**Background**

A plastics toy maker needs a palm-sized camera quadcopter for first-time flyers. It will be flown at home and outdoors in calm air. It pairs with the maker's 2.4 GHz handset and sends video to a phone by Wi-Fi. Beginners hit walls, land hard and want to fly again soon, so it must take bumps and accept a fresh battery quickly.

**Goals**

- Fly for 0.1 h (6 minutes) on a charge, at a rating of 3.7 V and 16 W.
- Lift at least 1.2 times its weight at nominal voltage.
- Keep the blades off a flat wall that it drifts into.
- Let the user aim the video camera by hand from level to straight down, and keep that aim in flight.
- Hold position over a patterned floor with the sticks released.
- Be easy to see from above in a dim room.
- Let the user change the battery without tools, and charge it away from the aircraft within 4 hours.

**Constraints**

- Volume: 200,000 a year.
- Size: at most 150 mm wide, 125 mm long and 55 mm high, propellers and legs included.
- Mass: at most 75 g ready to fly.
- Loads: 20 N down on the roof, 15 mm behind the rotors' centre, in a hard landing on level ground; 20 N rearward from a finger near the top of the camera's mounting.
- Charging: 5 V from a USB Micro-B lead and a 1 A adapter.
- Use and charging at 5 to 35 °C.
- Factory cost: 12 US dollars, without handset.
- The maker's tooling does not reliably fill broad walls thinner than 0.9 mm, and its final assembly line has hand tools but no soldering stations.

## Design

**Lift from one small cell**

The rating sets the battery. 16 W for 0.1 h is 1.6 Wh, and a 3.7 V, 500 mAh lithium polymer cell holds 1.85 Wh. I set the nominal mass at 57 g. My estimates for the separate groups add up to 64.5 g, so I size the rotors on that figure: 16.1 g of thrust each in hover.

Brushless motors would run cooler and last longer, but each needs a three-phase controller, and the cost aim rules that out. I take four brushed coreless motors, 7 mm by 20 mm, each driving its propeller directly from one transistor.

The propeller is 43 mm across. Ideal hover power is 0.158 N × 6.7 m/s = 1.06 W. If the blades are 55 % efficient, that is 1.9 W at 28,500 rpm, or 0.65 mN·m against the motor's rated 0.8. Full power on a full cell should give about 26 g at 36,000 rpm and needs 1.05 mN·m against a peak of 1.1.

The size limit would admit a propeller of about 49 mm. It would save power, but torque at a given thrust rises with diameter: 1.05 × 49/43 = 1.20 mN·m, which is more than the motor has. So 43 mm stays. Diagonal rotors turn the same way, which needs two hands of propeller and motors bought in matched sets.

**Rings, arms and a hard landing**

Clip-on rings would add four pieces and their joints to every aircraft. I mould roof, rings, spokes and motor pods as one ABS shell. Each ring is 58 mm outside and 48 mm inside, so the tips run 2.5 mm from the ring and 7.5 mm inside its outer edge. With rotors at x ±37 and y ±27, the rings span 132 by 112 mm. They are hollow and open below, with walls of 0.9 mm, the least that the tooling fills over broad areas. The pods' slots open downward too, so only the tail's vents need slides.

Each pod hangs on two thin spokes and one stout inboard arm, 4 mm wide. The arm has a 1.6 mm groove for the motor leads, which a tongue of the lower frame closes. A leg stands 5.4 mm inboard of each motor's axis. With 20 N on the roof at y = 15, the rear legs take 82 %, or 8.2 N each. The lever to the ring is 24 − 5.4 = 18.6 mm and the grooved arm's section modulus there is about 8.3 mm³, so the stress is 8.2 × 18.6 / 8.3 = 18 MPa with no help from the spokes. ABS yields near 40. Haunches and ribs carry the arm's root on into the web and flank.

The legs belong to four polypropylene feet that also shut the motors in. Polypropylene stands the bending when they snap on. The propellers are nylon, 0.65 mm thick over their outer part.

For visibility, each web holds a small board with two blue lamps under a clear polycarbonate guide. The shell and lower frame use lightly pigmented, diffusing ABS, so the rings glow without windows.

**A belly that comes off to be charged**

A loose cell behind a door would leave a beginner handling a soft pouch and its wires. I make the belly itself the battery: case, cell, charge board and sockets in one module, which slides out toward the tail on two rails. A thumb grip lifts an acetal barb off the chin. The barb overlaps its catch by 0.95 mm and the latch can lift it 19 × tan 4.5° = 1.5 mm. A lug at the tail refuses a module offered backwards. The cell has 1 mm above it to swell.

The charger gives 0.2 A. That fills the cell in 2.5 h plus the final taper; 0.1 A would need 5 h. It charges only while the cell reads 0 to 45 °C.

Full power draws 4 × 1.9 A plus about 0.3 A for the electronics, or 7.9 A. The cell gives 10 A and the blade contacts carry 10 A. The cell's leads go straight to the blade socket, so the flight current bypasses the charge board.

**Aiming one camera, fixing the other**

A servo for the front camera would cost money and mass for something the user sets by hand. Only the sunk panel in the nose moves. It tips forward about two 2 mm pins at its lower edge, and two rubber rings squeezed from 0.8 to 0.65 mm hold it. I expect about 12 mN·m of friction, still to be tested. The 1.7 g head at a lever of 10 mm asks for under 0.2.

A finger pushing with 20 N acts 13.4 mm above the pivot, which makes 268 N·mm. Two lugs rest on the shell about 6.25 mm behind the pivot and take about 21 N each. The pins then carry about 24 N each, some 1.3 mm out from the head, which bends them to about 39 MPa. That is too near the yield of ABS, so they should be steel.

A second camera looks down through the chin. With the inertial sensor and barometer on the flight board, it lets the aircraft hold position. The flight board's radio and the Wi-Fi module each have a quarter-wave wire of about 31 mm inside the shell.

**Plugs, screws and the order of work**

Motors, lamps, video board and supply all plug in, since the line cannot solder. Soldering is finished on the boards and leads beforehand, and the battery module arrives already soldered, staked and welded shut. Motor leads run through the arms, and the supply leads have a service loop in the tail.

The shell lies on its back. Motors, flight board, light guides and lamp boards go in from below. The nose, with its camera head already inside, slides on from the front and takes two screws, and the video board follows. Chin and lower frame are joined in the open, plugged in beside the shell, then closed with eight screws. Feet snap on, propellers press on, and the battery slides in last. There are 19 tapping screws, all 1.4 mm.

To change a motor, the user takes off its propeller and all four feet, which hold the tips of the lower frame's tongues, then the frame to reach the plug. The battery's lid is welded, so a worn cell means a new module.

**Against the brief**

The model that follows still lacks the steel head pins called for above, and the rotor guards, larger cell, faster motors and deeper arms called for below. All five hold up its release, as does the untried rating of the motor fuses.

- Size: met, at 132 × 112 × 48 mm.
- Mass: within the limit at the nominal 57 g and at the estimated 64.5 g, but guards and larger cell come on top; to be confirmed by weighing with them.
- 16 W: missed at 64.5 g. Hover takes 4 × 1.2 A plus 0.3 A, or 5.1 A and 19 W. Hover power goes with mass to the power 1.5, so 57 g would bring it to 16 W. Question to the buyer: may the rating rise to 19 W plus what the guards and larger cell add?
- Six minutes: narrowly missed at 64.5 g. 0.5 Ah / 5.1 A is 5.9 minutes with the cell run flat, and less in practice. Thinner walls than 0.9 mm would save mass, but the tooling rules them out. A larger cell is needed, sized at the final mass with some charge in reserve, and a deeper belly to hold it, for which the legs leave room. The cell adds weight and may call for a faster charger.
- Lift: to be tested. I estimate 22 g a rotor at 3.7 V, or 1.36 times the weight, but at the 75 g limit only 88 / 75 = 1.17, before the guards' drag. The motors need a faster winding, for 26 g at 3.7 V: 104 / 75 = 1.39. The 1.05 mN·m that this takes is too near their peak of 1.1 to rest on an assumed blade efficiency, so it must be measured; the brief's 1.2 needs only 1.2 × 75 / 4 = 22.5 g a rotor. On a full cell that winding would give about 26 × 26/22 = 31 g and need 1.05 × 31/26 = 1.25 mN·m, more than the peak of 1.1, so the firmware must cap the throttle there at 26 g. The winding also draws more current, so motor heat, cell, contacts and fuses must be checked for it.
- Walls: met, with 7.5 mm between tip and flat wall. The tips run level with the rings' top, so the rings do not keep out fingers or cords from above. Each rotor needs a guard above and closer spokes below, with gaps that keep a child's finger off the blades. The upper guard is a separate piece, since the propeller goes on from above; the drag of both is to be tested.
- Camera aim: the 90° range is met; holding it in flight is to be tested.
- Position hold and visibility: to be tested.
- Handset and video links: to be tested running together, since both use 2.4 GHz.
- Battery change without tools: met. Charging within 4 hours: to be tested with the larger cell, because of the taper.
- USB supply: met, with a 0.2 A charger on a 1 A adapter.
- Landing and finger loads, and bumps: to be tested over the whole load path, with the steel pins in place. All 20 N on one leg would put about 45 MPa in its arm, so a one-legged landing can break it, and the arm must be made deeper at the ring.
- Temperature: the charger's window covers 5 to 35 °C; flight at both ends is to be tested.
- Cost: not costed. Parts, tooling and labour at 200,000 a year must be added up against the 12 dollars, guards and larger cell included. Brushed direct drive, the hand-set camera and the one-piece shell serve it.
- Tooling: to be tested. Broad ABS walls are 0.9 mm or more, but the propeller blades and the roof round the power key go down to 0.65 mm.
- Labour: met, with plugs throughout final assembly, as long as the battery module comes finished from a station that can solder, stake and weld.

One more weak spot: a jammed motor would draw about 5.4 A through a 2.5 A plug. The flight board measures total current and must cut the motors within 0.1 s. Firmware alone can fail, so each motor also has its own fuse on the flight board, a slow 2.5 A chip. Full power loads it to 1.9 / 2.5 = 76 % of its rating, and a jam to 5.4 / 2.5 = 2.2 times. It must outlast the firmware's cut, so that a crash does not blow it, and open on a lasting jam before plug or motor overheats. Both are to be tested, at part throttle too, where a jam draws less and may not open it.

design.py (build123d, millimetres) builds the pieces and their assembly, and ends with product, the parts list, where each made piece names the folder of its shop programs. Its other words: bodies: what moves as one, the first standing still; joins: how the copies of a body hold; joints: a tree, each at 0 in the pose drawn; after: joints that move first; holds_by: the pair that keeps a setting, or hand, or load; stops: copies that meet at the end of a range; cables: drawn only; order: each copy with the way it comes from, and how far; show: about six seconds of the product at work; comes_out: pulls right out; limbs: a latch, tab or flap that bends as part of its piece; yearly: how many are made in a year; spec: the ratings, loads, sizes and flows of such a product; drives: what moves each axis; tools: tool points with their payload; balances: it walks, flies, swims or balances. Part 1 of 3:

FILE: design.py
"""Ring-guard camera quadcopter. The nose points to -y and the aircraft's left is +x."""

import functools
import math

from build123d import *


# General
THIN_WALL, WALL, THICK_WALL = 0.9, 1.0, 1.2
DRAFT = 1.0
SHUT_OFF = 4  # lean of every face along which a mould's halves meet
PLAY = 0.2
CATCH_PLAY = 0.3  # behind every barb, so that it drops in at the worst of its sizes
DECK = 23  # underside of the lower frame
FRAME_FLOOR = DECK + THIN_WALL
SEAM = 27  # between upper shell and lower frame

# Rotors and ring guards
ROTOR_X, ROTOR_Y = 37, 27
RING_OUT, RING_IN, RING_TOP, RING_ROUND, RING_NOTCH = 29, 24, 31.4, 2.2, 1.5
RING_CEILING = RING_TOP - THIN_WALL
ROTORS = {  # side, end, spin seen from above (1 is anticlockwise), blade angle
    "front left": (1, -1, -1, 43),
    "rear right": (-1, 1, -1, 43),
    "rear left": (1, 1, 1, 137),
    "front right": (-1, -1, 1, 135),
}
ARM_ANGLE = 45
ARM_W, ARM_ROUND, ARM_GROOVE, COVER_GAP = 4, 1.5, 1.6, 0.02
ARM_ROWS = [(4, 19.6, 23.5), (RING_IN + WALL, 24.2, 28.7)]  # radius, bottom, top
ROOT_LOW = FRAME_FLOOR + PLAY  # underside of each arm's root
HAUNCH, HAUNCH_T = (2.6, 5), 1.6  # the ring's wall comes down beside the arm: half widths below and at the seam, and thickness
ROOT_RIB_X, ROOT_RIB_Y, ROOT_RIB_RISE, ROOT_RIB_TOP = 20.3, 10.3, 2, 39  # ribs from each arm's root across the web and to the flank
SPOKE_W, SPOKE_ANGLES = 1.7, (120, 240)
SPOKE_ROWS = [(4, 19.8, 22.5), (RING_IN + 0.5, 26.3, 28.6)]

# Motor, pod and foot
MOTOR_D, MOTOR_L, MOTOR_TOP = 7, 20, 27  # 720 coreless motor
SHAFT_D, SHAFT_L = 1, 5
POD_BOTTOM, POD_WAIST, POD_TOP = MOTOR_TOP - MOTOR_L, 20.5, MOTOR_TOP + WALL
POD_R = (4.7, 4.9, 4.7)  # at bottom, waist and top
POD_LIP_D, POD_SLIP, POD_RIB_GRIP = 6.2, 0.06, 0.07  # the bore is a slip fit, and only four ribs grip the can
POD_RIB_W = (0.15, 0.45)  # the crests run straight and widen upward, which drafts their flanks
POD_RIB_L, POD_LIP_Z = 11, MOTOR_TOP + 0.3  # the mould's halves meet in the lip
POD_SLOT_W, POD_SLOT_TOP, POD_WINDOW_W, POD_WINDOW_TOP = 2.6, 17.3, 3, 15.5
BRIDGE_W, BRIDGE_LOW, BRIDGE_OUT = 7.4, 17.6, 5.5  # the clip over the pod's window
EAR_W, EAR_TOP, EAR_OUT, TAB_LOW, TAB_GAP = 1.5, 22.6, 5.8, 18.9, 0.5
CHANNEL_OUT, CHANNEL_HALF = 5.6, 2.4  # the leads' way up the pod's inboard side
CLIP_Z, CLIP_HALF, CLIP_BACK, CLIP_OUT, CLIP_RAMP = 14, 3.5, 4.6, 6.3, 2.2  # the foot's catch
FOOT_SOLE, FOOT_KEEL, FOOT_KEY_H, COVER_TAPER = POD_BOTTOM - 1.2, 3.5, 3.5, 0.4
LEG_X, LEG_W = 5.4, 2.5

# Propeller, from the underside of its hub
PROP_Z, HUB_D, HUB_L, BLADE_Z = 27.6, 3.9, 6.4, 3.8
HUB_BORE, HUB_FLATS, HUB_VENT = 1.15, 0.93, 0.6  # three flats crush on the shaft
HUB_SEAT = MOTOR_TOP + SHAFT_L - PROP_Z
BLADE_CAMBER = 0.04
BLADE_SHAPE = [(1, 0.45), (0.8, 0.88), (0.4, 1), (0, 1), (-0.4, 0.98), (-0.8, 0.82), (-1, 0.4)]  # place on the chord, share of the thickness
BLADE_ROWS = [  # radius, chord, pitch angle, thickness; the tips are as thin as nylon fills
    (1, 2.6, 30, 1.1),
    (4, 3.6, 31, 0.85),
    (8, 6.0, 27, 0.72),
    (12, 7.3, 22, 0.68),
    (15.5, 7.1, 17, 0.65),
    (18.5, 5.7, 15, 0.65),
    (20.5, 3.7, 14, 0.65),
    (21.5, 1.4, 13, 0.65),
]

# Fuselage
HULL_HALF = 12.8
HULL_ROWS = [  # y, half width at the seam, half width and height of the shoulder crease, crown
    (-34, 12.4, 9.8, 47.2, 47.7),
    (-20, HULL_HALF, 10, 46.0, 46.9),
    (-6, HULL_HALF, 10, 44.1, 45.3),
    (8, HULL_HALF, 10, 42.0, 43.3),
    (22, HULL_HALF, 10, 39.6, 41.1),
    (36, 12.7, 10, 36.6, 38.3),
    (50, 12.4, 10, 32.0, 34.0),
]
TAIL_Y, TAIL_HALF, TAIL_START, TAIL_ROUND, TAIL_LEAN = 48, 10, 35, 5.5, 20
HUMP_ROWS = [(11, 10.5, 5.5, 34.4), (15, 8.8, 4.5, 32.8), (19, 6.6, 3.4, 31.9), (25, 3, 1.6, 31.2)]  # x, half width below and above, top
GILLS = [(14.9, -3, 3.6), (14.4, -5.2, 2.6)]  # x, y, length
GILL_W = 0.8
VENTS = [(27.6, 35, 4.4, 1.9), (30.4, 34.7, 4.2, 1.7), (33, 34.4, 3.7, 1.6), (35.4, 34.2, 2.6, 1.2)]  # y, z, length, width
VENT_LEAN = 18
KEY_Y, KEY_R, KEY_SLIT, KEY_NECK, KEY_POST_D, KEY_TRAVEL = -2.3, 3.7, 0.5, 3.4, 1.6, 0.2
KEY_T, KEY_GAP = 0.65, 0.15  # the roof is thinned so that the key bends 0.6 mm at half its yield

# Nose: side outlines at the pad, at the cheek's edge and on the centre line
CHEEK_X, PAD_X, PAD_Y, PAD_LEAN, CHEEK_ROUND = 9.7, 12.5, -38, 0.7, 1.6
PAD = [(-41.5, 23.3, 2), (-44.9, 25.6, 2), (-44.7, 43.4, 1.8), (-30.2, 44.4, 2), (-21, 29, 1.5), (-31, 22.7, 1.5)]
CHEEK = [(-45.4, 21.2, 5), (-48.7, 25, 6), (-49.3, 47.3, 3.6), (-30, 47.6, 2), (-17, 29, 2), (-31, 18.3, 2)]
CROWN = [(-45.8, 21.1, 5), (-49.2, 24.8, 6), (-50.8, 47.6, 3.6), (-30, 48, 2), (-17, 29, 2), (-31, 18.3, 2)]
NOTCH_HALF, NOTCH_Y, NOTCH_ROUND, RIM_ROUND = 7.8, -33.8, 2, 0.8
DOME, DOME_RISE = [(-53, 38.6), (-45.8, 40.8, 4), (-40, 41.2, 60), (-29, 41.35)], 1.4  # the head's top beside the cheeks, and its rise to the middle
FACE, FACE_ARCH, FACE_SILL_Y = [(5.95, 21.7, 0.9), (5.95, 27, 20), (7.1, 38.6, 0.8)], 39.6, -45.6  # the outline round the sunk panel
OPENING = [(*FACE[0][:2], 0.5), (FACE[1][0], 24, FACE[1][2]), (FACE[2][0] + 0.1, *FACE[2][1:])]  # it flares early, so that the head's wider top swings through
BROW_Y = -31.2  # the closed nose is a moulding of its own, which meets the shell behind the brow and round the pads
PAD_T, RIM_CORE = 1.3, (-46.3, 44.6)
NOSE_SCREWS, NOSE_TAB_Z = [(4, -29.2), (-4, -29.2)], 41.8

# Tapping screws, 1.4 mm
SCREW_D, SCREW_HEAD_D, SCREW_HEAD_H = 1.4, 2.7, 1.16
PILOT_D, CLEAR_D, SINK_D, BOSS_D, SPIGOT_L = 1.1, 1.6, 3.1, 3.2, 0.5
FRAME_SCREWS = [(side * x, end * y) for x, y in ((15.7, 42.8), (16.8, 6.8)) for side in (1, -1) for end in (1, -1)]
FRAME_SCREW_Z = SEAM - SPIGOT_L - 1.5
FRAME_PILOT, FRAME_SLOT = FRAME_SCREWS[1], FRAME_SCREWS[0]  # one round seat and one slot locate the frame
PILOT_PLAY, SEAT_PLAY = 0.1, 0.4  # on the diameter, at those two and at the other six

# Lower frame
FRAME_ROUND = 1
WEB_END, WEB_RAMP = 44, 3.2
ARC_END, ARC_RAMP = -4.5, 6.5  # where the frame starts to run out under each ring, from the line square to the arm, and over what length
BAY_HALF, BAY_FRONT, BAY_TOP = 8.2, -13, 25.6
BAY_TABS, TAB_L, TAB_W = (-7, 17, 38), 6, 1.7
RAMP_L, RAMP_H = 1.8, 0.7  # lead-in of the tabs
TAIL_LUG_W, TAIL_LUG_TOP = 6, SEAM - CATCH_PLAY  # refuses a battery that is offered tail first
BAY_WINDOWS, BAY_WINDOW_W, BAY_WINDOW_L = (-2.5, 16, 34.5), 14, 17.3

# Camera head, about its pivot
PIVOT_Y, PIVOT_Z, TILT = -45.2, 24.3, 90  # the sunk panel with the lens tips forward about its lower edge
PANEL = [(-1.2, -2.4, 1.5), (-3.1, 1.6, 8), (-4.2, 15.4)]  # its face on the centre line
PANEL_R, NAIL_GAP = 70, 0.4  # its curve in plan, and the wider gap over it for a fingernail
HEAD_HALF, HEAD_BACK, HEAD_SHOULDER = FACE[0][0] - PLAY, 8.8, 9.4
PIN_D, PIN_END, RING_CORD, RING_SQUEEZED = 2, 7.7, 0.8, 0.65
STOP_FRONT, STOP_REAR, STOP_LOW, STOP_HIGH, STOP_X = 4, 8.5, 1.3, 2.8, 7.4
FINGER_X, FINGER_RIBS = (6.6, 8.1), (-42.2, -37.8)  # fingers of the shell keep the pins in their seats
FINGER_RAMP_L, FINGER_RAMP_H = 1.1, 0.6  # each finger's nose slopes, to enter the seat and pass under the head's lug
HEAD_SCREW_Z, HEAD_SPIGOT = 10, 1.4
LENS_Y, LENS_Z, BEZEL_D, BEZEL_FLANGE_D, BEZEL_L, BEZEL_LIP, BEZEL_EYE = -1.7, 2.9, 7.6, 8.3, 3.2, 0.9, 4.6
WINDOW_T = 1
CAMERA_W, CAMERA_BASE, BARREL_D, BARREL_L = 8, 2.2, 6, 3.2
CAMERA_Y = LENS_Y + BEZEL_LIP + WINDOW_T
FLEX_SLOT, FLEX_OFF = 5.4, 3.4

# Chin cover
BELLY, BELLY_HALF, BELLY_ROUND, BELLY_LEAN = 11, 13, 2.5, 3.5
CHIN_FRONT, CHIN_LIP, CHIN_KNEE, CHIN_HALF = -35.5, 19.2, -22.3, 11.2
SPLIT_TOP, SPLIT_BOTTOM = -18.3, -16.5  # y of the joint between chin and battery
LEDGE_Z, LEDGE_Y = 14.2, -24.2
FLOW_Y, FLOW_D, FLOW_Z = -27.4, 10, 15.45
CHIN_SCREW_X, CHIN_BOSS_D, CHIN_BOSS_TOP = 6.8, 5.4, 19.5
PORT_Y, PORT_D, PORT_RING_D = -19.5, 2.2, 5.4
BULKHEAD_Y, CHIN_TIE_TOP = -20.7, DECK - 1
CATCH_Y, CATCH_H, CATCH_W = -17.7, 1, 6

# Battery module
CASE_FLOOR = BELLY + THIN_WALL
LID_T, LID_LIP, LIP_PLAY = THIN_WALL, 0.8, 0.1
LID_Z = DECK - PLAY - LID_T
RIDGE_W, RIDGE_H = 0.4, 0.3  # energy director on the case's rim, which melts in the ultrasonic weld
BATTERY_TAIL = (42, 40, 9)  # where the belly turns up, its slope and radius
RAIL_NECK, RAIL_T, RAIL_NOSE_L, RAIL_NOSE_IN = BAY_HALF - TAB_W - PLAY, 1, 4, 1.5
GRIP_Y, GRIP_L, GRIP_W, GRIP_PROUD, GRIP_RIBS = -9.6, 8, 11, 0.8, 3
LATCH_ROOT, LATCH_END, LATCH_W, LATCH_T, LATCH_LIFT = 1, 9, 10, 1.7, 4.5
LATCH_Z = CASE_FLOOR + LATCH_T / 2
TONGUE_W, TONGUE_T, TONGUE_Z = 4, 1.4, BELLY + THICK_WALL + CATCH_H + 0.1
STUD_D, STUD_HEAD_D, STUD_HEAD_H, STUD_SINK = 1.5, 3, 0.45, 0.7  # the staked heads lie sunk in the leaf
LATCH_STUDS = [(x, LATCH_ROOT + 2.2) for x in (-2.3, 2.3)]
BED_W, BED_L, BED_T, BED_ROUND = 19.4, 38, 2, 1  # foam tape under the cell
CELL_W, CELL_L, CELL_T, CELL_FRONT, CELL_PLAY = 20, 40, 7, -2, 0.3  # 702040 pouch cell, with 1 mm above it to swell
CELL_Y, CELL_Z = CELL_FRONT + CELL_L / 2, CASE_FLOOR + BED_T
CRADLE_TOP, CRADLE_RIBS, CRADLE_BACK_W = 19.2, (8, 28), 10  # walls and ribs round the cell
POWER_X, POWER_W, POWER_H, POWER_L, POWER_PITCH = -5.4, 7, 4.2, 6.4, 2.5
BLADE_T, BLADE_H, FUNNEL, PLUG_FLOAT = 0.6, 2, 0.55, 0.25
USB_X, USB_W, USB_H, USB_L = 5.2, 7.5, 2.6, 5.2  # USB Micro-B socket
SOCKET_FACE, USB_FACE = -17.2, -18
BATTERY_TRAVEL = 70

# Boards
BOARD_T = 0.8
FLIGHT_W, FLIGHT_FRONT, FLIGHT_REAR, FLIGHT_Z = 19, -19, 25, 34.4
FLIGHT_SCREWS = [(6.5, -16), (-6.5, 22), (6.5, -2.6), (-6.5, 2.6)]  # the last two stand on either side of the power switch
FLIGHT_PINS = [(-x, y) for x, y in FLIGHT_SCREWS[:2]]
PEG_D = 1.4
SWITCH_Y, SWITCH_H, SWITCH_BODY_H = -0.3, 1.6, 1.2
FUSE_X, FUSE_Y, FUSE_W, FUSE_L, FUSE_H = 4.2, 7, 1.6, 3.2, 0.6  # 1206 chips on the flight board, each near its motor's socket
KEY_TIP = FLIGHT_Z + BOARD_T + SWITCH_H
BARO_AT, FOAM_W, FOAM_T, FOAM_ROUND = (-6.4, 13.8), 5, 3, 0.8
PLUG_PITCH, PLUG_SOCKET_H, PLUG_OUT, PLUG_GRIP = 1.25, 4.2, 0.6, 0.03
SOCKET_X, SOCKET_Y, LAMP_SOCKET_Y = 7, 7, 1.75
VIDEO_SOCKET_Y = -7
SUPPLY_Y, SUPPLY_PITCH = 13, 3.2
SUPPLY_W, SUPPLY_H, SUPPLY_BACK, SUPPLY_MOUTH, SUPPLY_END = 6.6, 3.6, 11.8, 17.8, 21
ANTENNA_AT = (-3.8, 23.6)
VIDEO_W, VIDEO_L, VIDEO_Y, VIDEO_Z = 18, 18, -20, 29.2
VIDEO_SCREWS = [(6.8, -24), (-6.8, -24)]
FLEX_SOCKETS, FLEX_SOCKET_L, FLEX_SOCKET_H = (-26.9, -23.7), 3, 1.2
LAMP_OUTLINE = [(21.2, 3.6, 0.8), (24.5, 3.6), (30, 2.4), (33.6, 2, 0.8)]
LAMP_PEGS, LAMP_PADS, LAMP_X, LAMP_Z = (23.2, 26.8), (22.6, 2.45), 31.6, 26.4
GUIDE_W, GUIDE_T, GUIDE_END = 1.6, 1.8, 24
PRISM_DEPTH, PRISM_PAD, NICK_DEPTH, NICK_STEP = 1.3, 0.5, 0.3, 6  # the notch over the lamps, the pad under it, and the nicks along the arcs
CHARGE_W, CHARGE_FRONT, CHARGE_Z = 22, -15.9, 16.4
CHARGE_REAR = CELL_FRONT - CELL_PLAY - THIN_WALL - 0.1
CHARGE_PEGS, CHARGE_RIB_END = [(-9.1, -6.3), (9.1, -6.3)], -12.5
CELL_LEADS, THERMISTOR_PAD = (-6.3, -4), (-1.6, -5.4)  # x of the plus and minus leads, and where the third lead ends
CHARGE_LAMP_AT, CHARGE_LAMP_D = (0, -11.4), 1.5

LOW = (Align.CENTER, Align.CENTER, Align.MIN)
HIGH = (Align.CENTER, Align.CENTER, Align.MAX)


def slope(degrees):
    return math.tan(math.radians(degrees))


def level(z):
    return Plane.XY.offset(z)


def across(y):
    """The x-z plane at y; it faces the nose."""
    return Plane.XZ.offset(-y)


def outline(corners, plane=Plane.XY):
    """A face through corners (u, v) or (u, v, radius)."""
    face = Face(Wire.make_polygon([(c[0], c[1], 0) for c in corners]))
    for c in corners:
        if len(c) > 2:
            face = face.fillet_2d(c[2], [face.vertices().sort_by_distance((c[0], c[1], 0))[0]])
    return plane * face


def both(half):
    """The corners of an outline that is symmetric about u = 0."""
    return [*half, *((-c[0], *c[1:]) for c in reversed(half))]


def lengthwise(half):
    """The corners of an outline that is symmetric about v = 0."""
    return [*half, *((c[0], -c[1], *c[2:]) for c in reversed(half))]


def within(corners, by):
    """The corners of a convex outline, moved in on every side."""
    points = [Vector(c[0], c[1]) for c in corners]
    turn = math.copysign(1, sum(a.cross(b).Z for a, b in zip(points, points[1:] + points[:1])))
    inward = [Vector(0, 0, turn).cross(b - a).normalized() for a, b in zip(points, points[1:] + points[:1])]
    moved = [p + (n + m) * by / (1 + n.dot(m)) for p, n, m in zip(points, inward, inward[-1:] + inward[:-1])]
    return [(p.X, p.Y, *(r - by for r in c[2:])) for p, c in zip(moved, corners)]


def oblong(u0, u1, v0, v1, plane):
    return outline([(u0, v0), (u1, v0), (u1, v1), (u0, v1)], plane)


def drafted(face, way, degrees=DRAFT):
    """The face drawn out along a vector, narrowing as it goes."""
    solid, way = Solid.extrude(face, way), Vector(way).normalized()
    sides = [f for f in solid.faces() if abs(f.normal_at().dot(way)) < 0.01]
    return solid.draft(sides, Plane(face.center(), z_dir=way), degrees)


def rim_of(faces):
    """The edges round a patch of faces."""
    return [e for f in faces for e in f.edges() if sum(e in g.edges() for g in faces) == 1]


def post(at, d, length, degrees=DRAFT / 2, way=(0, 0, 1)):
    """A round post or cored hole: d at its start, narrowing along its way (widening if degrees is negative)."""
    return Solid.make_cone(d / 2, d / 2 - length * slope(degrees), length, Plane(at, z_dir=way))


def rotor_place(side, end, z=0):
    """A rotor's axis, with x along its arm."""
    return Location((side * ROTOR_X, end * ROTOR_Y, z), math.degrees(math.atan2(-end * slope(ARM_ANGLE), -side)))


POD_PLACES = [rotor_place(side, end) for side, end, *_ in ROTORS.values()]


# Outer bodies and the rooms inside them. Each takes an inset from the skin.


def guard_plan(inset, z):
    """The two rings of the left side and the web between them."""
    with BuildSketch() as plan:
        with Locations((ROTOR_X, 0)):
            Rectangle(RING_OUT - inset, 2 * ROTOR_Y, align=(Align.MAX, Align.CENTER))
        with Locations((ROTOR_X, ROTOR_Y), (ROTOR_X, -ROTOR_Y)):
            Circle(RING_OUT - inset)
            Circle(RING_IN + inset, mode=Mode.SUBTRACT)
        fillet(plan.vertices().filter_by_position(Axis.Y, -1, 1).sort_by(Axis.X)[-1], RING_NOTCH + inset)
    return level(z) * plan.face()


@functools.cache
def guards(inset):
    with BuildPart() as body:
        add(drafted(guard_plan(inset, SEAM), (0, 0, RING_TOP - inset - SEAM)))
        fillet(body.faces().sort_by(Axis.Z)[-1].edges(), RING_ROUND - inset)
        mirror(about=Plane.YZ)
    return body.part


def tail_plan(inset, z, front):
    """The fuselage's plan, which closes in toward the tail."""
    half, corner = HULL_HALF + 1 - inset, (TAIL_HALF - inset / 2, TAIL_Y - inset, TAIL_ROUND - inset)
    return outline(both([(half, front), (half, TAIL_START - inset / 4, 20), corner]), level(z))


@functools.cache
def hull(inset):
    sections = []
    for y, base, shoulder, crease, crown in HULL_ROWS:
        low, high = (base - inset, SEAM), (shoulder - 0.9 * inset, crease - inset)
        belly = ((low[0] + high[0]) / 2 + 0.5, (low[1] + high[1]) / 2)
        arcs = [(low, belly, high), (high, (0, crown - inset), (-high[0], high[1])), [(-x, z) for x, z in (high, belly, low)]]
        edges = [Edge.make_three_point_arc(*((x, y, z) for x, z in arc)) for arc in arcs]
        sections.append(Face(Wire([*edges, Edge.make_line((-low[0], y, SEAM), (low[0], y, SEAM))])))
    with BuildPart() as body:
        loft(sections)
        extrude(tail_plan(inset, SEAM, -60), 25, dir=(0, -slope(TAIL_LEAN), 1), mode=Mode.INTERSECT)
    return body.part


def pad_plane(inset=0.0):
    """The left pad's face, which leans in toward the roof and toward the nose."""
    lean = slope(PAD_LEAN)
    return Plane((PAD_X - inset + (SEAM - PAD_Y) * lean, 0, 0), x_dir=(lean, 1, 0), z_dir=(1, -lean, lean))


BROW_PLANE = Plane((0, BROW_Y, CHEEK[3][1]), x_dir=(1, 0, 0), z_dir=(0, 1, -slope(SHUT_OFF)))


@functools.cache
def nose(inset):
    """The curved face and the closed underside between two cheeks, each bevelled out to its flat pad."""
    x = CHEEK_X - inset / 2
    left, middle, right = (outline(within(side, inset), Plane.YZ.offset(at)) for side, at in ((CHEEK, x), (CROWN, 0), (CHEEK, -x)))
    with BuildPart() as body:
        loft([outline(within(PAD, inset / 3), pad_plane(inset)), left], ruled=True)
        mirror(about=Plane.YZ)
        loft([left, middle, right])
        fillet(body.edges().filter_by(lambda e: all(abs(abs((e @ t).X) - x) < 0.001 for t in (0, 0.5, 1))), CHEEK_ROUND - inset)
    return body.part


def notch(inset):
    """The well between the cheeks. Its floor is the head's domed top."""
    half, low = NOTCH_HALF + inset, DOME[0][1] - 3
    with BuildPart() as well:
        extrude(outline(both([(half + 0.3, -56), (half, NOTCH_Y + inset, NOTCH_ROUND + inset)]), level(low)), 15, dir=(0, 0, 1))
        sections = []
        for x, rise in ((-10, 0), (0, DOME_RISE), (10, 0)):
            top = [(y, z + rise - inset, *r) for y, z, *r in DOME]
            sections.append(outline([*top, (top[-1][0], low - 1), (-57, low - 1), (-57, top[0][1])], Plane.YZ.offset(x)))
        loft(sections, mode=Mode.SUBTRACT)
    return well.part


def face_corners(side, inset, under=0.0):
    """The opening in the nose's face or the panel in it, from the corners of one side; under: how much lower its top lies."""
    sill, waist, (x, z, r) = side
    half = [(sill[0] - inset, sill[1] + 1.1 * inset, sill[2] - inset / 4), (waist[0] - inset, *waist[1:]), (x - 1.15 * inset, z - inset - under, r - inset / 4)]
    return [*half, (0, FACE_ARCH - inset - under, 25), *both(half)[3:]]


def pad_openings():
    """The nose cover's cut-outs for the shell's pads."""
    (y0, *_), corner, (y1, z1, _) = within(PAD, -0.05)[1:4]
    rise, far = (z1 - corner[1]) / (y1 - corner[0]), BROW_Y + 25
    side = [(y0, SEAM), corner, (far, z1 + (far - y1) * rise), (far, SEAM - (far - y0) * slope(SHUT_OFF))]
    return [Solid.extrude(outline(side, Plane.YZ.offset(way * (CHEEK_X + 0.4))), (way * 30, 0, 0)) for way in (1, -1)]


def nose_room(inset):
    """The nose cover's hollow, which stops short of the narrow rims of the cheeks."""
    (y, z), back = RIM_CORE, NOTCH_Y + inset - 0.1
    rim = outline([(-53, DOME[1][1] - 0.8), (y, DOME[1][1] - 0.6), (y, z - 0.2, 0.6), (back, z), (back, 50), (-53, 50)], Plane.YZ.offset(NOTCH_HALF + 0.4))
    with BuildPart() as room:
        add(nose(inset))
        add(notch(inset), mode=Mode.SUBTRACT)
        add([rims := Solid.extrude(rim, (6, 0, 0)), rims.mirror(Plane.YZ)], mode=Mode.SUBTRACT)
    return room.part


def pads():
    """The shell's flat pads, which reach forward into the nose cover, with the fingers that keep the head's pins in and stop it level."""
    (inner, outer), low, high, root = FINGER_X, PIVOT_Z - PIN_D / 2, PIVOT_Z + STOP_LOW, PAD_X - PAD_T
    with BuildPart() as plates:
        extrude(outline(PAD, pad_plane()), 2, dir=(-1, 0, 0))
        extrude(outline([(root, SEAM), (root + 0.2, 46), (15, 46), (15, SEAM)], across(-50)), 30, dir=(0, 1, 0), mode=Mode.INTERSECT)
        split(bisect_by=BROW_PLANE, keep=Keep.BOTTOM)
        # Fingers and their brackets
        front, rear = PIVOT_Y + PIN_D / 2 + 0.1, PIVOT_Y + STOP_REAR + 0.2
        finger = [(front, low), (rear, low), (rear, high), (front + FINGER_RAMP_L, high), (front, high - FINGER_RAMP_H)]
        extrude(outline(finger, Plane.YZ.offset(inner)), outer - inner, dir=(1, 0, 0))
        bracket = [(outer - 0.1, low), (root - 1.4, low), (root, SEAM), (root + 0.5, SEAM), (root + 0.5, RING_TOP), (root, RING_TOP), (outer - 0.1, high + 1)]
        for y in FINGER_RIBS:
            add(Solid.extrude(outline(bracket, across(y - 1)), (0, 2, 0)) & drafted(oblong(0, 15, y - 0.7, y + 0.7, level(low)), (0, 0, 10)))
        mirror(about=Plane.YZ)
    return plates.part


def humps(inset):
    """The fairings where the webs rise to the flanks."""
    floor, sections = RING_TOP - 0.4 - 1.5 * inset, []
    for x, low, high, top in HUMP_ROWS[: 3 if inset else 4]:
        half = [(low - 0.5 * inset, floor), (high - 0.4 * inset, top - 1.1 * inset, 2.5)]
        sections.append(outline(both(half), Plane.YZ.offset(x - inset)))
    with BuildPart() as body:
        loft(sections)
        mirror(about=Plane.YZ)
    return body.part


def arm_bottom(r):
    (r0, z0, _), (r1, z1, _) = ARM_ROWS
    return z0 + (z1 - z0) * (r - r0) / (r1 - r0)


def arm(inset=0.0, reach=0.0, drop=0.0):
    """The stout inboard arm, or with an inset the groove for the motor leads."""
    (r0, *low), (r1, *high) = ARM_ROWS
    half, rise = ARM_W / 2 - inset * (ARM_W - ARM_GROOVE) / (2 * WALL), (high[1] - low[1]) / (r1 - r0) * reach
    ends = [(r0 - reach, low[0] - drop, low[1] - rise), (r1 + reach, high[0] - drop, high[1] + rise)]
    with BuildPart() as body:
        loft([outline(both([(half, z0), (half - inset / 12, z1 - inset, ARM_ROUND - 0.9 * inset)]), Plane.YZ.offset(r)) for r, z0, z1 in ends])
    return body.part


def haunch(grow=0.0):
    """Where the seam dips beside an arm, seen along it."""
    low, high = (half + grow for half in HAUNCH)
    return Solid.extrude(outline(both([(low, ROOT_LOW - grow), (high, SEAM - 0.1), (high + 0.05, RING_TOP)]), Plane.YZ.offset(RING_IN - 2)), (4, 0, 0))


def arm_root():
    """The haunch of the ring's wall, which takes the arm's whole depth."""
    lean = (SEAM - DECK) * slope(DRAFT)
    wall = [(RING_IN + lean, DECK), (RING_IN + HAUNCH_T, DECK), (RING_IN + HAUNCH_T + 0.15, RING_TOP - 0.7), (RING_IN + 0.3, SEAM + 2.4), (RING_IN, SEAM)]
    with BuildPart() as root:
        revolve(outline(wall, Plane.XZ), Axis.Z)
        add(haunch(), mode=Mode.INTERSECT)
    return root.part


def root_ribs():
    """Lead the landing load from the arms' roots into the web's roof and up the flank."""
    half, top, near = THICK_WALL / 2, RING_CEILING + 0.08, 1.9
    x, y, flank, high = ROOT_RIB_X, ROOT_RIB_Y, FLIGHT_W / 2 + 0.5, ROOT_LOW + ROOT_RIB_RISE
    with BuildPart() as ribs:
        add(drafted(oblong(flank, x - near, y - half - 0.05, y + half + 0.05, level(ROOT_RIB_TOP)), (0, 0, ROOT_LOW - ROOT_RIB_TOP), 0.6))
        side = [(flank + 0.2, high + 1), (x - 4, ROOT_LOW), (x, ROOT_LOW), (x, top), (HULL_HALF - 0.6, top), (HULL_HALF - 1, 35), (flank + 0.5, ROOT_RIB_TOP), (flank + 0.05, ROOT_RIB_TOP)]
        extrude(outline(side, across(y)), 1, both=True, mode=Mode.INTERSECT)
        mirror(about=Plane.XZ)
        add(drafted(oblong(x - half, x + half, near - y, y - near, level(top)), (0, 0, ROOT_LOW - top), 0.6))
        extrude(outline(both([(y - 3.5, ROOT_LOW), (1.5, high, 3)]), Plane.YZ.offset(x)), 1, both=True, mode=Mode.SUBTRACT)
        mirror(about=Plane.YZ)
    return ribs.part


def pod_rooms():
    """The motor's ribbed bore, three slots, and the way of the leads up the pod and along the arm."""
    r = (MOTOR_D + POD_SLIP) / 2
    waist = r + POD_RIB_L * slope(0.9)
    mouth = waist + (MOTOR_L - POD_RIB_L) * slope(0.6)
    half, lean = POD_SLOT_W / 2, (POD_SLOT_TOP - POD_BOTTOM) * slope(DRAFT)
    groove = ARM_GROOVE / 2
    with BuildPart() as rooms:
        bore = [(0, POD_BOTTOM), (mouth + 0.2, POD_BOTTOM), (mouth, POD_BOTTOM + 0.4), (waist, MOTOR_TOP - POD_RIB_L), (r, MOTOR_TOP), (0, MOTOR_TOP)]
        revolve(outline(bore, Plane.XZ), Axis.Z)
        with BuildPart(mode=Mode.PRIVATE) as rib:
            crest, start = (MOTOR_D - POD_RIB_GRIP) / 2, MOTOR_TOP - POD_RIB_L
            rows = [(start - 1.2, waist + 0.05, POD_RIB_W[0] - 0.05), (start, crest, POD_RIB_W[0]), (MOTOR_TOP, crest, POD_RIB_W[1])]
            loft([outline(lengthwise([(x, w / 2), (x + 0.4, w / 2 + 0.2)]), level(z)) for z, x, w in rows], ruled=True)
        with PolarLocations(0, 4, 45):
            add(rib.part, mode=Mode.SUBTRACT)
        extrude(outline(both([(half + lean, POD_BOTTOM), (half, POD_SLOT_TOP, half - 0.1)]), Plane.XZ), POD_R[1] + 0.3, both=True)
        extrude(outline(both([(POD_WINDOW_W / 2 + lean, POD_BOTTOM), (POD_WINDOW_W / 2, POD_WINDOW_TOP, 0.2)]), Plane.YZ), POD_R[1] + 0.3, dir=(-1, 0, 0))
        extrude(outline(both([(groove + 0.2, POD_BOTTOM), (groove, POD_WAIST)]), Plane.YZ), CHANNEL_OUT + 0.5, dir=(1, 0, 0))
        add(arm(WALL, 1, 1))
    return rooms.part


def flanks(half, way):
    """A section across a pod whose sides lean in (-1) or out (1) both ways from its waist."""
    lean = way * slope(2 * DRAFT)
    return outline(both([(half + 4 * lean, POD_WAIST - 4), (half, POD_WAIST), (half + 8 * lean, POD_WAIST + 8)]), Plane.YZ)


def pod_clip():
    """The short bridge that ties the pod's wall over its window, with a tab between two ears."""
    half, back, wall = BRIDGE_W / 2, -2.6, 0.3 - POD_R[1]
    with BuildPart() as clip:
        ear = [(back, BRIDGE_LOW), (wall, BRIDGE_LOW), (-BRIDGE_OUT, BRIDGE_LOW + 0.4), (-EAR_OUT, TAB_LOW), (-EAR_OUT - 0.03, POD_WAIST), (0.1 - EAR_OUT, EAR_TOP - 0.7, 0.8), (wall, EAR_TOP), (back, EAR_TOP)]
        extrude(outline(ear, Plane.XZ), half, both=True)
        extrude(flanks(half, -1), 7, dir=(-1, 0, 0), mode=Mode.INTERSECT)
        gap = half - EAR_W
        with BuildPart(mode=Mode.PRIVATE) as between:
            extrude(outline([(back, POD_WAIST), (-BRIDGE_OUT, POD_WAIST), (0.1 - BRIDGE_OUT, BRIDGE_LOW), (-7, BRIDGE_LOW), (-7, EAR_TOP), (back, EAR_TOP)], Plane.XZ), half, both=True)
            extrude(flanks(gap, 1), 7, dir=(-1, 0, 0), mode=Mode.INTERSECT)
        add(between.part, mode=Mode.SUBTRACT)
        with BuildPart(mode=Mode.PRIVATE) as tab:
            extrude(outline([(wall, TAB_LOW), (0.05 - EAR_OUT, TAB_LOW), (-EAR_OUT, POD_WAIST, 0.4), (wall, POD_WAIST)], Plane.XZ), half, both=True)
            extrude(flanks(gap - TAB_GAP, -1), 7, dir=(-1, 0, 0), mode=Mode.INTERSECT)
        add(tab.part)
    return clip.part


@functools.cache
def pod():
    """One motor pod with its clip, arm and two spokes."""
    (low, waist, top), eye = POD_R, POD_LIP_D / 2
    with BuildPart() as body:
        lip = [(eye + 0.05, POD_TOP, 0.3), (eye, POD_LIP_Z), (eye + 0.05, MOTOR_TOP - 0.5)]
        wall = [(eye, POD_BOTTOM), (low, POD_BOTTOM), ((low + waist) / 2, CLIP_Z - 1), (waist, POD_WAIST), (top, POD_TOP, 0.8), *lip]
        revolve(outline(wall, Plane.XZ), Axis.Z)
        add(pod_clip())
        # Channel for the leads, which runs on above the arm as a flat land
        half = ARM_W / 2
        rows = [(POD_BOTTOM, CHANNEL_OUT - 0.14, CHANNEL_HALF - 0.1), (CLIP_Z, CHANNEL_OUT - 0.07, CHANNEL_HALF), (arm_bottom(CHANNEL_OUT), CHANNEL_OUT, half), (POD_WAIST, CHANNEL_OUT, half)]
        loft([oblong(3.3, out, -v, v, level(z)) for z, out, v in rows], ruled=True)
        land = [(3.3, POD_WAIST), (waist + 0.3, POD_WAIST), (waist + 0.15, MOTOR_TOP - 0.8), (top - 0.6, MOTOR_TOP + 0.3), (3.3, MOTOR_TOP + 0.3)]
        add(Solid.extrude(outline(land, across(-half)), (0, ARM_W, 0)) & Solid.extrude(flanks(half - 0.2, -1), (CHANNEL_OUT, 0, 0)))
        # Two lugs beside the channel for the foot's catch
        with BuildPart(mode=Mode.PRIVATE) as lugs:
            lug = [(CLIP_BACK, CLIP_Z), (CLIP_OUT, CLIP_Z), (CLIP_OUT, CLIP_Z - 0.5), (CHANNEL_OUT - 0.2, CLIP_Z - CLIP_RAMP), (CLIP_BACK, CLIP_Z - CLIP_RAMP)]
            extrude(outline(lug, Plane.XZ), CLIP_HALF, both=True)
            plan = [(CLIP_BACK, half - 0.5), (CHANNEL_OUT - 0.15, half - 0.5), (CHANNEL_OUT - 0.15, CHANNEL_HALF), (CLIP_OUT, CHANNEL_HALF), (CLIP_OUT, CLIP_HALF), (CLIP_BACK + 0.4, CLIP_HALF), (CLIP_BACK, CHANNEL_HALF + 0.4)]
            add(drafted(outline(plan, level(CLIP_Z)), (0, 0, -CLIP_RAMP)), mode=Mode.INTERSECT)
            mirror(about=Plane.XZ)
        add(lugs.part)
        add([arm(), arm_root()])
        with BuildPart(mode=Mode.PRIVATE) as spoke:
            r, z0, _ = SPOKE_ROWS[1]
            heel = [(r, z0), (RING_OUT - 0.4, SEAM - 0.1), (RING_OUT - 0.4, SEAM + 2.2), (RING_OUT - 1.6, RING_TOP - 0.6), (r + 1.1, RING_TOP - 0.6), (r, SEAM + 2.2)]
            extrude(outline(heel, Plane.XZ), SPOKE_W, both=True)
            extrude(outline(both([(SPOKE_W / 2, z0), (SPOKE_W / 2 + 0.1, RING_TOP)]), Plane.YZ), RING_OUT, dir=(1, 0, 0), mode=Mode.INTERSECT)
            loft([outline(both([(SPOKE_W / 2, z0), (SPOKE_W / 2, z1, 0.7)]), Plane.YZ.offset(r)) for r, z0, z1 in SPOKE_ROWS])
        add([spoke.part.rotate(Axis.Z, angle) for angle in SPOKE_ANGLES])
        add(pod_rooms(), mode=Mode.SUBTRACT)
    return body.part


def ring_channels(inset):
    """The hollow of the rings, which ends beside the pads."""
    half = PAD_X + inset - THIN_WALL - 0.1
    plan = both([(half, -50), (half, CHIN_FRONT - 0.6), (half + 1.6 * inset, CHIN_FRONT - 0.6), (half + 0.6, BROW_Y + 1)])
    with BuildPart() as channels:
        add(guards(inset))
        add(drafted(outline(plan, level(RING_TOP)), (0, 0, SEAM - RING_TOP)), mode=Mode.SUBTRACT)
    return channels.part


@functools.cache
def shell_rooms():
    """The hollow of fuselage, nose, fairings and rings."""
    with BuildPart() as rooms:
        add([hull(WALL), nose(WALL), humps(WALL), ring_channels(THIN_WALL)])
        add([post((x, y, SEAM), BOSS_D + 0.4, RING_TOP - SEAM, -DRAFT) for x, y in FRAME_SCREWS], mode=Mode.SUBTRACT)
    return rooms.part


def vents(side):
    with BuildSketch(Plane.YZ.offset(side * 8.5)) as slots:
        for y, z, length, width in VENTS:
            with Locations((y, z)):
                SlotOverall(length, width, rotation=90 + VENT_LEAN)
    return [Solid.extrude(face, (side * 5, 0, 0)) for face in slots.sketch.faces()]


def roof_slits():
    """The slit round the power key and the gills in the fairings."""
    with BuildPart() as slits:
        with BuildSketch(level(42.5)):
            with Locations((0, KEY_Y)):
                Circle(KEY_R + KEY_SLIT / 2)
                Circle(KEY_R - KEY_SLIT / 2, mode=Mode.SUBTRACT)
                Rectangle(KEY_NECK, 2 * KEY_R, align=(Align.CENTER, Align.MAX), mode=Mode.SUBTRACT)
        extrude(amount=4)
        with BuildSketch(level(SEAM + 2.5)):
            for x, y, length in GILLS:
                with Locations((x, y), (-x, y)):
                    SlotOverall(length, GILL_W)
        extrude(amount=5)
    return slits.part


def roof_at(y):
    """Height of the crown at y."""
    a, b = next((a, b) for a, b in zip(HULL_ROWS, HULL_ROWS[1:]) if b[0] >= y)
    return a[4] + (b[4] - a[4]) * (y - a[0]) / (b[0] - a[0])


# Moulded pieces of the airframe, built where they sit


@functools.cache
def make_upper_shell():
    """Roof, pads, webs, rings, spokes and pods in one moulding, so lightly pigmented that the lamps glow through webs and rings."""
    board_top, down = FLIGHT_Z + BOARD_T, (0, 0, -1)
    with BuildPart() as shell:
        add(nose(0))
        split(bisect_by=level(SEAM))
        add(hull(0))
        split(bisect_by=BROW_PLANE)
        add(humps(0))
        add(guards(0))
        extrude(oblong(PAD_T / 2 - PAD_X, PAD_X - PAD_T / 2, 0, 25, BROW_PLANE), 20, dir=(0, -1, 0), mode=Mode.SUBTRACT)
        add(shell_rooms(), mode=Mode.SUBTRACT)
        add(pads())
        add(root_ribs())
        with Locations(*POD_PLACES):
            add(pod())
            add(arm(WALL, 1, 1), mode=Mode.SUBTRACT)
        add([*vents(1), *vents(-1), roof_slits()], mode=Mode.SUBTRACT)
        # Power key: its thinned root, its bar, and the post over the switch
        with BuildPart(mode=Mode.PRIVATE) as relief:
            with BuildSketch(level(KEY_TIP)):
                with Locations((0, KEY_Y - KEY_R / 2)):
                    RectangleRounded(2 * KEY_R + 2, 3 * KEY_R + 2, 2)
            extrude(amount=12)
            add(hull(KEY_T), mode=Mode.INTERSECT)
        add(relief.part, mode=Mode.SUBTRACT)
        bar = Plane((0, KEY_Y - 1.9, roof_at(KEY_Y - 1.9) - 0.12), x_dir=(1, 0, 0), z_dir=(0, 0.13, 1))
        extrude(oblong(-KEY_SLIT / 2, KEY_SLIT / 2, -1.6, 1.6, bar), 1, dir=(0, 0, 1), mode=Mode.SUBTRACT)
        add(post((0, SWITCH_Y, KEY_TIP + KEY_GAP), KEY_POST_D, roof_at(SWITCH_Y) - KEY_T / 2 - KEY_TIP - KEY_GAP, -0.7))
        # Posts for the flight board
        for x, y in FLIGHT_SCREWS + FLIGHT_PINS:
            length = roof_at(y) - 1.15 - board_top
            add(post((x, y, board_top), BOSS_D if (x, y) in FLIGHT_SCREWS else PEG_D + 0.8, length, -0.7))
            if (x, y) in FLIGHT_SCREWS:
                add(post((x, y, board_top), PILOT_D, min(length - 0.4, 4.5), 0.7), mode=Mode.SUBTRACT)
            else:
                add(post((x, y, board_top), PEG_D, BOARD_T + 0.5, 3, down))
        # Seat that the barometer's foam is stuck to
        foot = (*BARO_AT, board_top + FOAM_T)
        add(post(foot, FOAM_W - 0.6, roof_at(BARO_AT[1]) - 1.15 - foot[2], -DRAFT))
        add(post(foot, FOAM_W - 0.6 - 2 * WALL, 2.2, DRAFT), mode=Mode.SUBTRACT)
        # Posts for the video board
        for x, y in VIDEO_SCREWS:
            foot = (x, y, VIDEO_Z + BOARD_T)
            add(post(foot, BOSS_D - 0.2, roof_at(y) - 1 - foot[2], -0.6))
            add(post(foot, PILOT_D, 4.5, 0.7), mode=Mode.SUBTRACT)
        # Bosses for the nose cover
        for x, y in NOSE_SCREWS:
            foot = (x, y, NOSE_TAB_Z + THICK_WALL)
            add(post(foot, BOSS_D, roof_at(y) - 0.5 - foot[2], -DRAFT))
            add(post(foot, PILOT_D, 3.3, 0.7), mode=Mode.SUBTRACT)
        # Bosses for the frame's screws, and pegs for light guides and lamp boards
        add([post((x, y, SEAM), BOSS_D, SPIGOT_L, 15, down) for x, y in FRAME_SCREWS])
        add([post((x, y, SEAM - SPIGOT_L), PILOT_D, 4, 0.7) for x, y in FRAME_SCREWS], mode=Mode.SUBTRACT)
        add([post((side * x, 0, RING_CEILING + 0.3), PEG_D, RING_CEILING + 0.6 - LAMP_Z, 0.7, down) for x in LAMP_PEGS for side in (1, -1)])
    return shell.part


@functools.cache
def make_nose_cover():
    """Cheeks, domed head and closed underside in one skin. The camera's panel lies sunk in its face."""
    side, r, astern = FACE[0][0], PIN_D / 2 + 0.1, (0, 1, 0)
    with BuildPart() as cover:
        add(nose(0))
        add(notch(0), mode=Mode.SUBTRACT)
        fillet(cover.edges(Select.NEW), RIM_ROUND)
        add([nose_room(WALL), *pad_openings()], mode=Mode.SUBTRACT)
        split(bisect_by=BROW_PLANE, keep=Keep.BOTTOM)
        extrude(oblong(-15, 15, CHIN_LIP - 5, SEAM + 1, across(CHIN_FRONT)), 10, dir=astern, mode=Mode.SUBTRACT)
        # Blocks for the head's pins, and pads that stop it when it looks down
        with BuildPart(mode=Mode.PRIVATE) as blocks:
            add(drafted(oblong(side - 0.5, PAD_X, CHIN_LIP, PIVOT_Z + 3, across(-50)), (0, PIVOT_Y + 1.8 + 50, 0)))
            extrude(oblong(side - 0.5, PAD_X, PIVOT_Z + STOP_FRONT - 0.3, PIVOT_Z + STOP_REAR + 0.3, across(-50)), PIVOT_Y - STOP_HIGH + 50, dir=astern)
            add(nose(WALL / 2), mode=Mode.INTERSECT)
            add(pad_openings(), mode=Mode.SUBTRACT)
            mirror(about=Plane.YZ)
        add(blocks.part)
        add(drafted(outline(face_corners(OPENING, 0.05), across(PIVOT_Y - 6)), (0, 12, 0), -0.6), mode=Mode.SUBTRACT)
        extrude(outline(both([(side - 0.1, CHIN_LIP), (side - 0.05, PIVOT_Z - 1)]), across(FACE_SILL_Y)), 5, dir=(0, -1, 0), mode=Mode.SUBTRACT)
        # Seats for the pins and their friction rings, open to the rear
        for half, reach in ((r, FINGER_X[1] + PLAY / 2), (PIN_D / 2 + RING_CORD + 0.15, HEAD_HALF + RING_SQUEEZED)):
            seat = lengthwise([(-half, half, half - 0.05), (1.3, half + 0.02), (2, half + 0.3)])
            extrude(outline(seat, Plane.YZ.offset(-reach) * Location((PIVOT_Y, PIVOT_Z))), 2 * reach, dir=(1, 0, 0), mode=Mode.SUBTRACT)
        # Tab that is screwed under the roof
        (x, y), root = NOSE_SCREWS[0], NOTCH_Y + WALL / 2
        extrude(outline(both([(x + 2.2, root), (x + 2.1, y + 2.2, 1.5)]), level(NOSE_TAB_Z)), THICK_WALL, dir=(0, 0, 1))
        with Locations(*((x, y, NOSE_TAB_Z + THICK_WALL) for x, y in NOSE_SCREWS)):
            Hole((SCREW_D + SEAT_PLAY) / 2, THICK_WALL)
    return cover.part


def frame_body(inset):
    """The lower frame's tray under the fuselage, the webs and the inboard arcs of the rings."""

    def reach(z, share):
        web, arc = WEB_END + share * WEB_RAMP - 1.5 * inset, (ARC_END + share * ARC_RAMP - 2.3 * inset) * math.sqrt(2)
        half = [(5, ROTOR_Y + ROTOR_X - 5 + arc), (ROTOR_X, ROTOR_Y + arc), (web, ROTOR_Y / 2)]
        return outline(lengthwise(half), level(z))

    floor = DECK + inset
    with BuildPart() as side:
        add(drafted(guard_plan(inset, SEAM), (0, 0, floor - SEAM)))
        fillet(side.faces().sort_by(Axis.Z)[0].edges(), FRAME_ROUND - 0.6 * inset)
        loft([reach(DECK, 0), reach(SEAM - 0.9, 0.9), reach(SEAM, 0.91)], ruled=True, mode=Mode.INTERSECT)
        mirror(about=Plane.YZ)
    with BuildPart() as body:
        add(drafted(tail_plan(inset, SEAM, CHIN_FRONT + 0.1 + inset), (0, 0, floor - SEAM)))
        Box(2 * (12.3 - inset), 120, 60, mode=Mode.INTERSECT)
        add(side.part)
        half = PAD_X + 0.1 + 9 * inset
        add(drafted(oblong(-half, half, -60, CHIN_FRONT + 0.1 + inset, level(SEAM)), (0, 0, DECK - SEAM), -DRAFT), mode=Mode.SUBTRACT)
    return body.part


def bay(inset):
    """The channel that the battery's rails run in, or with an inset its housing."""
    return drafted(oblong(-BAY_HALF - inset, BAY_HALF + inset, BAY_FRONT - inset, 55, level(DECK)), (0, 0, BAY_TOP + inset - DECK))

def frame_rooms(inset):
    """The tray's hollow, open toward the upper shell."""
    with BuildPart() as rooms:
        add(frame_body(inset))
        add(bay(inset), mode=Mode.SUBTRACT)
        extrude(tail_plan(inset, BAY_TOP + inset, BAY_FRONT - 3), SEAM - BAY_TOP - inset, dir=(0, 0, 1))
        add(frame_body(inset), mode=Mode.INTERSECT)
        add([post((x, y, SEAM), SINK_D + 2 * inset + 0.2, SEAM - DECK, -DRAFT, (0, 0, -1)) for x, y in FRAME_SCREWS], mode=Mode.SUBTRACT)
    return rooms.part


def tab_windows():
    """The openings through which the tabs of the bay, and their ramps, are cored."""
    top, half = DECK + WALL, TAB_L / 2 + 0.1
    sides = [[(y - half, SEAM), (y - half, top), (y + half - RAMP_L, top), (y + half, top - RAMP_H), (y + half, SEAM)] for y in BAY_TABS]
    return [Solid.extrude(outline(corners, Plane.YZ.offset(side * BAY_HALF)), (-side * (TAB_W + 0.1), 0, 0)) for corners in sides for side in (1, -1)]


def lead_gap():
    """Lets the front camera's lead through the frame's front wall."""
    half = FLEX_SLOT / 2 + 0.3
    return Solid.extrude(outline(both([(half, FRAME_FLOOR, 0.5), (half + 0.6, SEAM)]), across(CHIN_FRONT - 1)), (0, 3, 0))


def arm_cover():
    """A tongue of the frame that shuts the leads into an arm; the foot holds its tip."""
    ends = [(r, arm_bottom(r)) for r in (CHANNEL_OUT + 0.15, RING_IN + 0.8)]
    sections = [outline(both([(ARM_W / 2 - 0.05, z - WALL + 0.05, 0.5), (ARM_W / 2, z - COVER_GAP)]), Plane.YZ.offset(r)) for r, z in ends]
    with BuildPart() as cover:
        loft(sections)
    return cover.part


@functools.cache
def make_lower_frame():
    """Closes the upper shell and its arms from below and carries the battery's bay."""
    floor, down = FRAME_FLOOR, (0, 0, -1)
    with BuildPart() as frame:
        add(frame_body(0))
        add([frame_rooms(THIN_WALL), bay(0), lead_gap()], mode=Mode.SUBTRACT)
        with Locations(*POD_PLACES):
            add(arm_cover())
            add(haunch(0.1), mode=Mode.SUBTRACT)
        # Tabs that the battery hangs on, and the recess for its tail lug
        inner, outer = BAY_HALF - TAB_W, BAY_HALF + 0.5
        for y in BAY_TABS:
            front, rear = y - TAB_L / 2, y + TAB_L / 2
            plan = [(inner, front), (outer, front), (outer, rear), (inner + RAMP_H, rear), (inner, rear - RAMP_L)]
            add([Solid.extrude(outline([(side * u, v) for u, v in plan], level(DECK)), (0, 0, WALL)) for side in (1, -1)])
        add(tab_windows(), mode=Mode.SUBTRACT)
        half = TAIL_LUG_W / 2 + CATCH_PLAY
        extrude(oblong(-half, half, TAIL_Y - 2 * CATCH_PLAY - THICK_WALL, TAIL_Y + 1, level(BAY_TOP)), SEAM - BAY_TOP, dir=(0, 0, 1), mode=Mode.SUBTRACT)
        # Lightening windows in the bay's roof
        with BuildSketch(level(BAY_TOP)):
            with Locations(*((0, y) for y in BAY_WINDOWS)):
                RectangleRounded(BAY_WINDOW_W, BAY_WINDOW_L, 2)
        extrude(amount=WALL + 0.1, mode=Mode.SUBTRACT)
        # Sunk seats of the screws
        add([post((x, y, FRAME_SCREW_Z), SINK_D, 3, -DRAFT, down) for x, y in FRAME_SCREWS], mode=Mode.SUBTRACT)
        with Locations(*((x, y, SEAM) for x, y in FRAME_SCREWS)):
            Hole((SCREW_D + SEAT_PLAY) / 2, 3)
        with BuildSketch(level(SEAM)):
            with Locations(*(at for at in FRAME_SCREWS if at not in (FRAME_PILOT, FRAME_SLOT))):
                Circle((BOSS_D + SEAT_PLAY) / 2)
            with Locations(FRAME_PILOT):
                Circle((BOSS_D + PILOT_PLAY) / 2)
            with Locations(FRAME_SLOT):
                SlotOverall(BOSS_D + SEAT_PLAY, BOSS_D + PILOT_PLAY, rotation=90)
        extrude(amount=-SPIGOT_L, mode=Mode.SUBTRACT)
        # Ribs under the lamp boards
        with Locations(*((side * x, 0, floor) for x in (sum(LAMP_PEGS) / 2, LAMP_PEGS[1] + 4) for side in (1, -1))):
            Box(WALL, 3, LAMP_Z - floor, align=LOW)
        # Bosses for the chin
        for side in (1, -1):
            foot = (side * CHIN_SCREW_X, FLOW_Y, CHIN_BOSS_TOP - SPIGOT_L)
            add(post(foot, BOSS_D, DECK - foot[2] + 0.1, -DRAFT))
            add(post(foot, PILOT_D, floor - foot[2] + 0.1, 0.7), mode=Mode.SUBTRACT)
        # Hatch for the downward camera's lead and the supply plug, and a side slot for that plug's leads
        with BuildSketch(level(DECK)):
            with Locations((0, FLOW_Y + FOAM_W / 2 + 0.1)):
                RectangleRounded(CAMERA_W + 1.2, CAMERA_W + 1.2, 1, align=(Align.CENTER, Align.MIN))
            with Locations((POWER_X, BULKHEAD_Y + 1.4)):
                SlotOverall(POWER_PITCH + 2.4, 2.4)
        extrude(amount=WALL + 0.1, mode=Mode.SUBTRACT)
    return frame.part


def belly_section(half, bottom, inset, y, top=DECK):
    low = half - inset - (DECK - bottom) * slope(BELLY_LEAN)
    return outline(both([(half - inset + (top - DECK) * slope(BELLY_LEAN), top), (low, bottom + inset, BELLY_ROUND - inset)]), across(y))


def split_at(z):
    """y of the leaning joint between chin and battery."""
    return SPLIT_BOTTOM + (SPLIT_TOP - SPLIT_BOTTOM) * (z - BELLY) / (DECK - BELLY)


def chin_body(inset):
    """The sloping chin, with the ledge that the downward camera looks through."""
    rows = [(CHIN_FRONT, CHIN_HALF, CHIN_LIP), (CHIN_KNEE, BELLY_HALF - 0.2, BELLY), (SPLIT_TOP, BELLY_HALF, BELLY), (-14, BELLY_HALF, BELLY)]
    with BuildPart() as body:
        loft([belly_section(half, z + (0.1 * inset if y < SPLIT_TOP else 0), inset, y, DECK + inset) for y, half, z in rows], ruled=True)
        step = [(FLOW_Y - 4, LEDGE_Z + inset), (LEDGE_Y + 0.6 * inset, LEDGE_Z + inset, 0.5 + inset), (CHIN_KNEE + 0.8 + 1.7 * inset, BELLY - 1), (FLOW_Y - 4, BELLY - 1)]
        if inset:
            step[0], step[3] = (FLOW_Y - 2, LEDGE_Z + inset), (FLOW_Y - 2, BELLY - 1)
        extrude(outline(step, Plane.YZ), 15, both=True, mode=Mode.SUBTRACT)
    return body.part


@functools.cache
def make_chin_cover():
    """Holds the downward camera and the battery's plug, and catches the battery's latch."""
    floor, seat, down = BELLY + THICK_WALL, FLOW_Z + BARREL_L, (0, 0, -1)
    with BuildPart() as chin:
        add(chin_body(0))
        add(chin_body(THICK_WALL), mode=Mode.SUBTRACT)
        # Low wall that ties the sides together behind the nose
        with BuildPart(mode=Mode.PRIVATE) as tie:
            extrude(oblong(-15, 15, BELLY, CHIN_TIE_TOP, across(CHIN_FRONT)), THICK_WALL, dir=(0, 1, 0))
            add(chin_body(WALL / 2), mode=Mode.INTERSECT)
        add(tie.part)
        # Bulkhead with the plug's notch
        with BuildPart(mode=Mode.PRIVATE) as bulkhead:
            add(drafted(oblong(-15, 15, BULKHEAD_Y - 0.62, BULKHEAD_Y + 0.62, level(floor - 0.5)), (0, 0, DECK - floor + 0.2), 0.6))
            add(chin_body(WALL / 2), mode=Mode.INTERSECT)
            half, low = POWER_W / 2 - 1.1 + PLUG_FLOAT, CHARGE_Z + BOARD_T
            cut = both([(half, low), (half + 0.05, DECK - 1.3), (half + 0.6, DECK)])
            extrude(outline([(POWER_X + u, v) for u, v in cut], across(BULKHEAD_Y)), 1, both=True, mode=Mode.SUBTRACT)
            extrude(outline([(1, DECK), (5, low), (15, low), (15, DECK)], across(BULKHEAD_Y)), 1, both=True, mode=Mode.SUBTRACT)
        add(bulkhead.part)
        root = chin.edges(Select.NEW)
        fillet(root.filter_by_position(Axis.Y, BULKHEAD_Y + 0.3, 0), WALL / 2)
        fillet(root.filter_by_position(Axis.Y, CHIN_KNEE, BULKHEAD_Y - 0.3), THICK_WALL / 4)
        rib = [(CATCH_Y, floor - 0.1), (CATCH_Y, floor + CATCH_H), (CATCH_Y + 0.5, floor + CATCH_H), (SPLIT_BOTTOM, floor - 0.1)]
        extrude(outline(rib, Plane.YZ), CATCH_W / 2, both=True)
        extrude(outline([(split_at(z), z) for z in (BELLY - 1, DECK + 1)] + [(0, DECK + 1), (0, BELLY - 1)], Plane.YZ), 15, both=True, mode=Mode.SUBTRACT)
        # Lens surround and the two screw ears
        rim, r = LEDGE_Z - 0.3, FLOW_D / 2
        surround = [(0, rim), (r, rim, 0.4), (r, seat - 1.3), (r - 0.6, seat), (0, seat)]
        revolve(Location((0, FLOW_Y, 0)) * outline(surround, Plane.XZ), Axis((0, FLOW_Y, 0), (0, 0, 1)))
        ears = [(side * CHIN_SCREW_X, FLOW_Y) for side in (1, -1)]
        ear = outline([(0, LEDGE_Z), (CHIN_BOSS_D / 2, LEDGE_Z), (CHIN_BOSS_D / 2, LEDGE_Z + 2.6), (CHIN_BOSS_D / 2 - 0.05, CHIN_BOSS_TOP), (0, CHIN_BOSS_TOP)], Plane.XZ)
        for x, y in ears:
            revolve(Location((x, y, 0), 90) * ear, Axis((x, y, 0), (0, 0, 1)))
        # Two cheeks that hold the camera's square base true to the aircraft's axes
        with BuildPart(mode=Mode.PRIVATE) as cheeks:
            x, top = CAMERA_W / 2 + 0.05, CHIN_BOSS_TOP
            section = [(x, LEDGE_Z), (x + THICK_WALL + 0.25, LEDGE_Z), (x + THICK_WALL + 0.15, top), (x + 0.25, top), (x + 0.05, top - 0.25)]
            extrude(outline(section, across(FLOW_Y)), CAMERA_W / 2, both=True)
            add(drafted(oblong(0, 2 * x, FLOW_Y - x + 0.2, FLOW_Y + x - 0.2, level(LEDGE_Z)), (0, 0, top - LEDGE_Z)), mode=Mode.INTERSECT)
            add(chin_body(WALL / 2), mode=Mode.INTERSECT)
            mirror(about=Plane.YZ)
        add(cheeks.part)
        bore = [(0, BELLY), (r - 0.9, BELLY), (r - 1, rim), (BARREL_D / 2 - 0.6, FLOW_Z - 0.3), (BARREL_D / 2 - 0.6, FLOW_Z - 0.05), (BARREL_D / 2 + 0.08, FLOW_Z - 0.05), (BARREL_D / 2 + 0.15, seat), (0, seat)]
        revolve(Location((0, FLOW_Y, 0)) * outline(bore, Plane.XZ), Axis((0, FLOW_Y, 0), (0, 0, 1)), mode=Mode.SUBTRACT)
        add([post((x, y, CHIN_BOSS_TOP - SPIGOT_L - WALL), SINK_D, 4, -DRAFT, down) for x, y in ears], mode=Mode.SUBTRACT)
        with Locations(*((x, y, CHIN_BOSS_TOP) for x, y in ears)):
            CounterBoreHole(CLEAR_D / 2, (BOSS_D + PLAY) / 2, SPIGOT_L, 3)
        # The barometer's air port, with its ring
        with Locations(Plane((0, PORT_Y, BELLY), z_dir=down)):
            CounterSinkHole(PORT_D / 2, PORT_D / 2 + 0.4, WALL + 0.3, 90)
        with BuildSketch(level(BELLY)):
            with Locations((0, PORT_Y)):
                Circle(PORT_RING_D / 2)
                Circle(PORT_RING_D / 2 - 0.4, mode=Mode.SUBTRACT)
        extrude(amount=0.25, mode=Mode.SUBTRACT)
    return chin.part
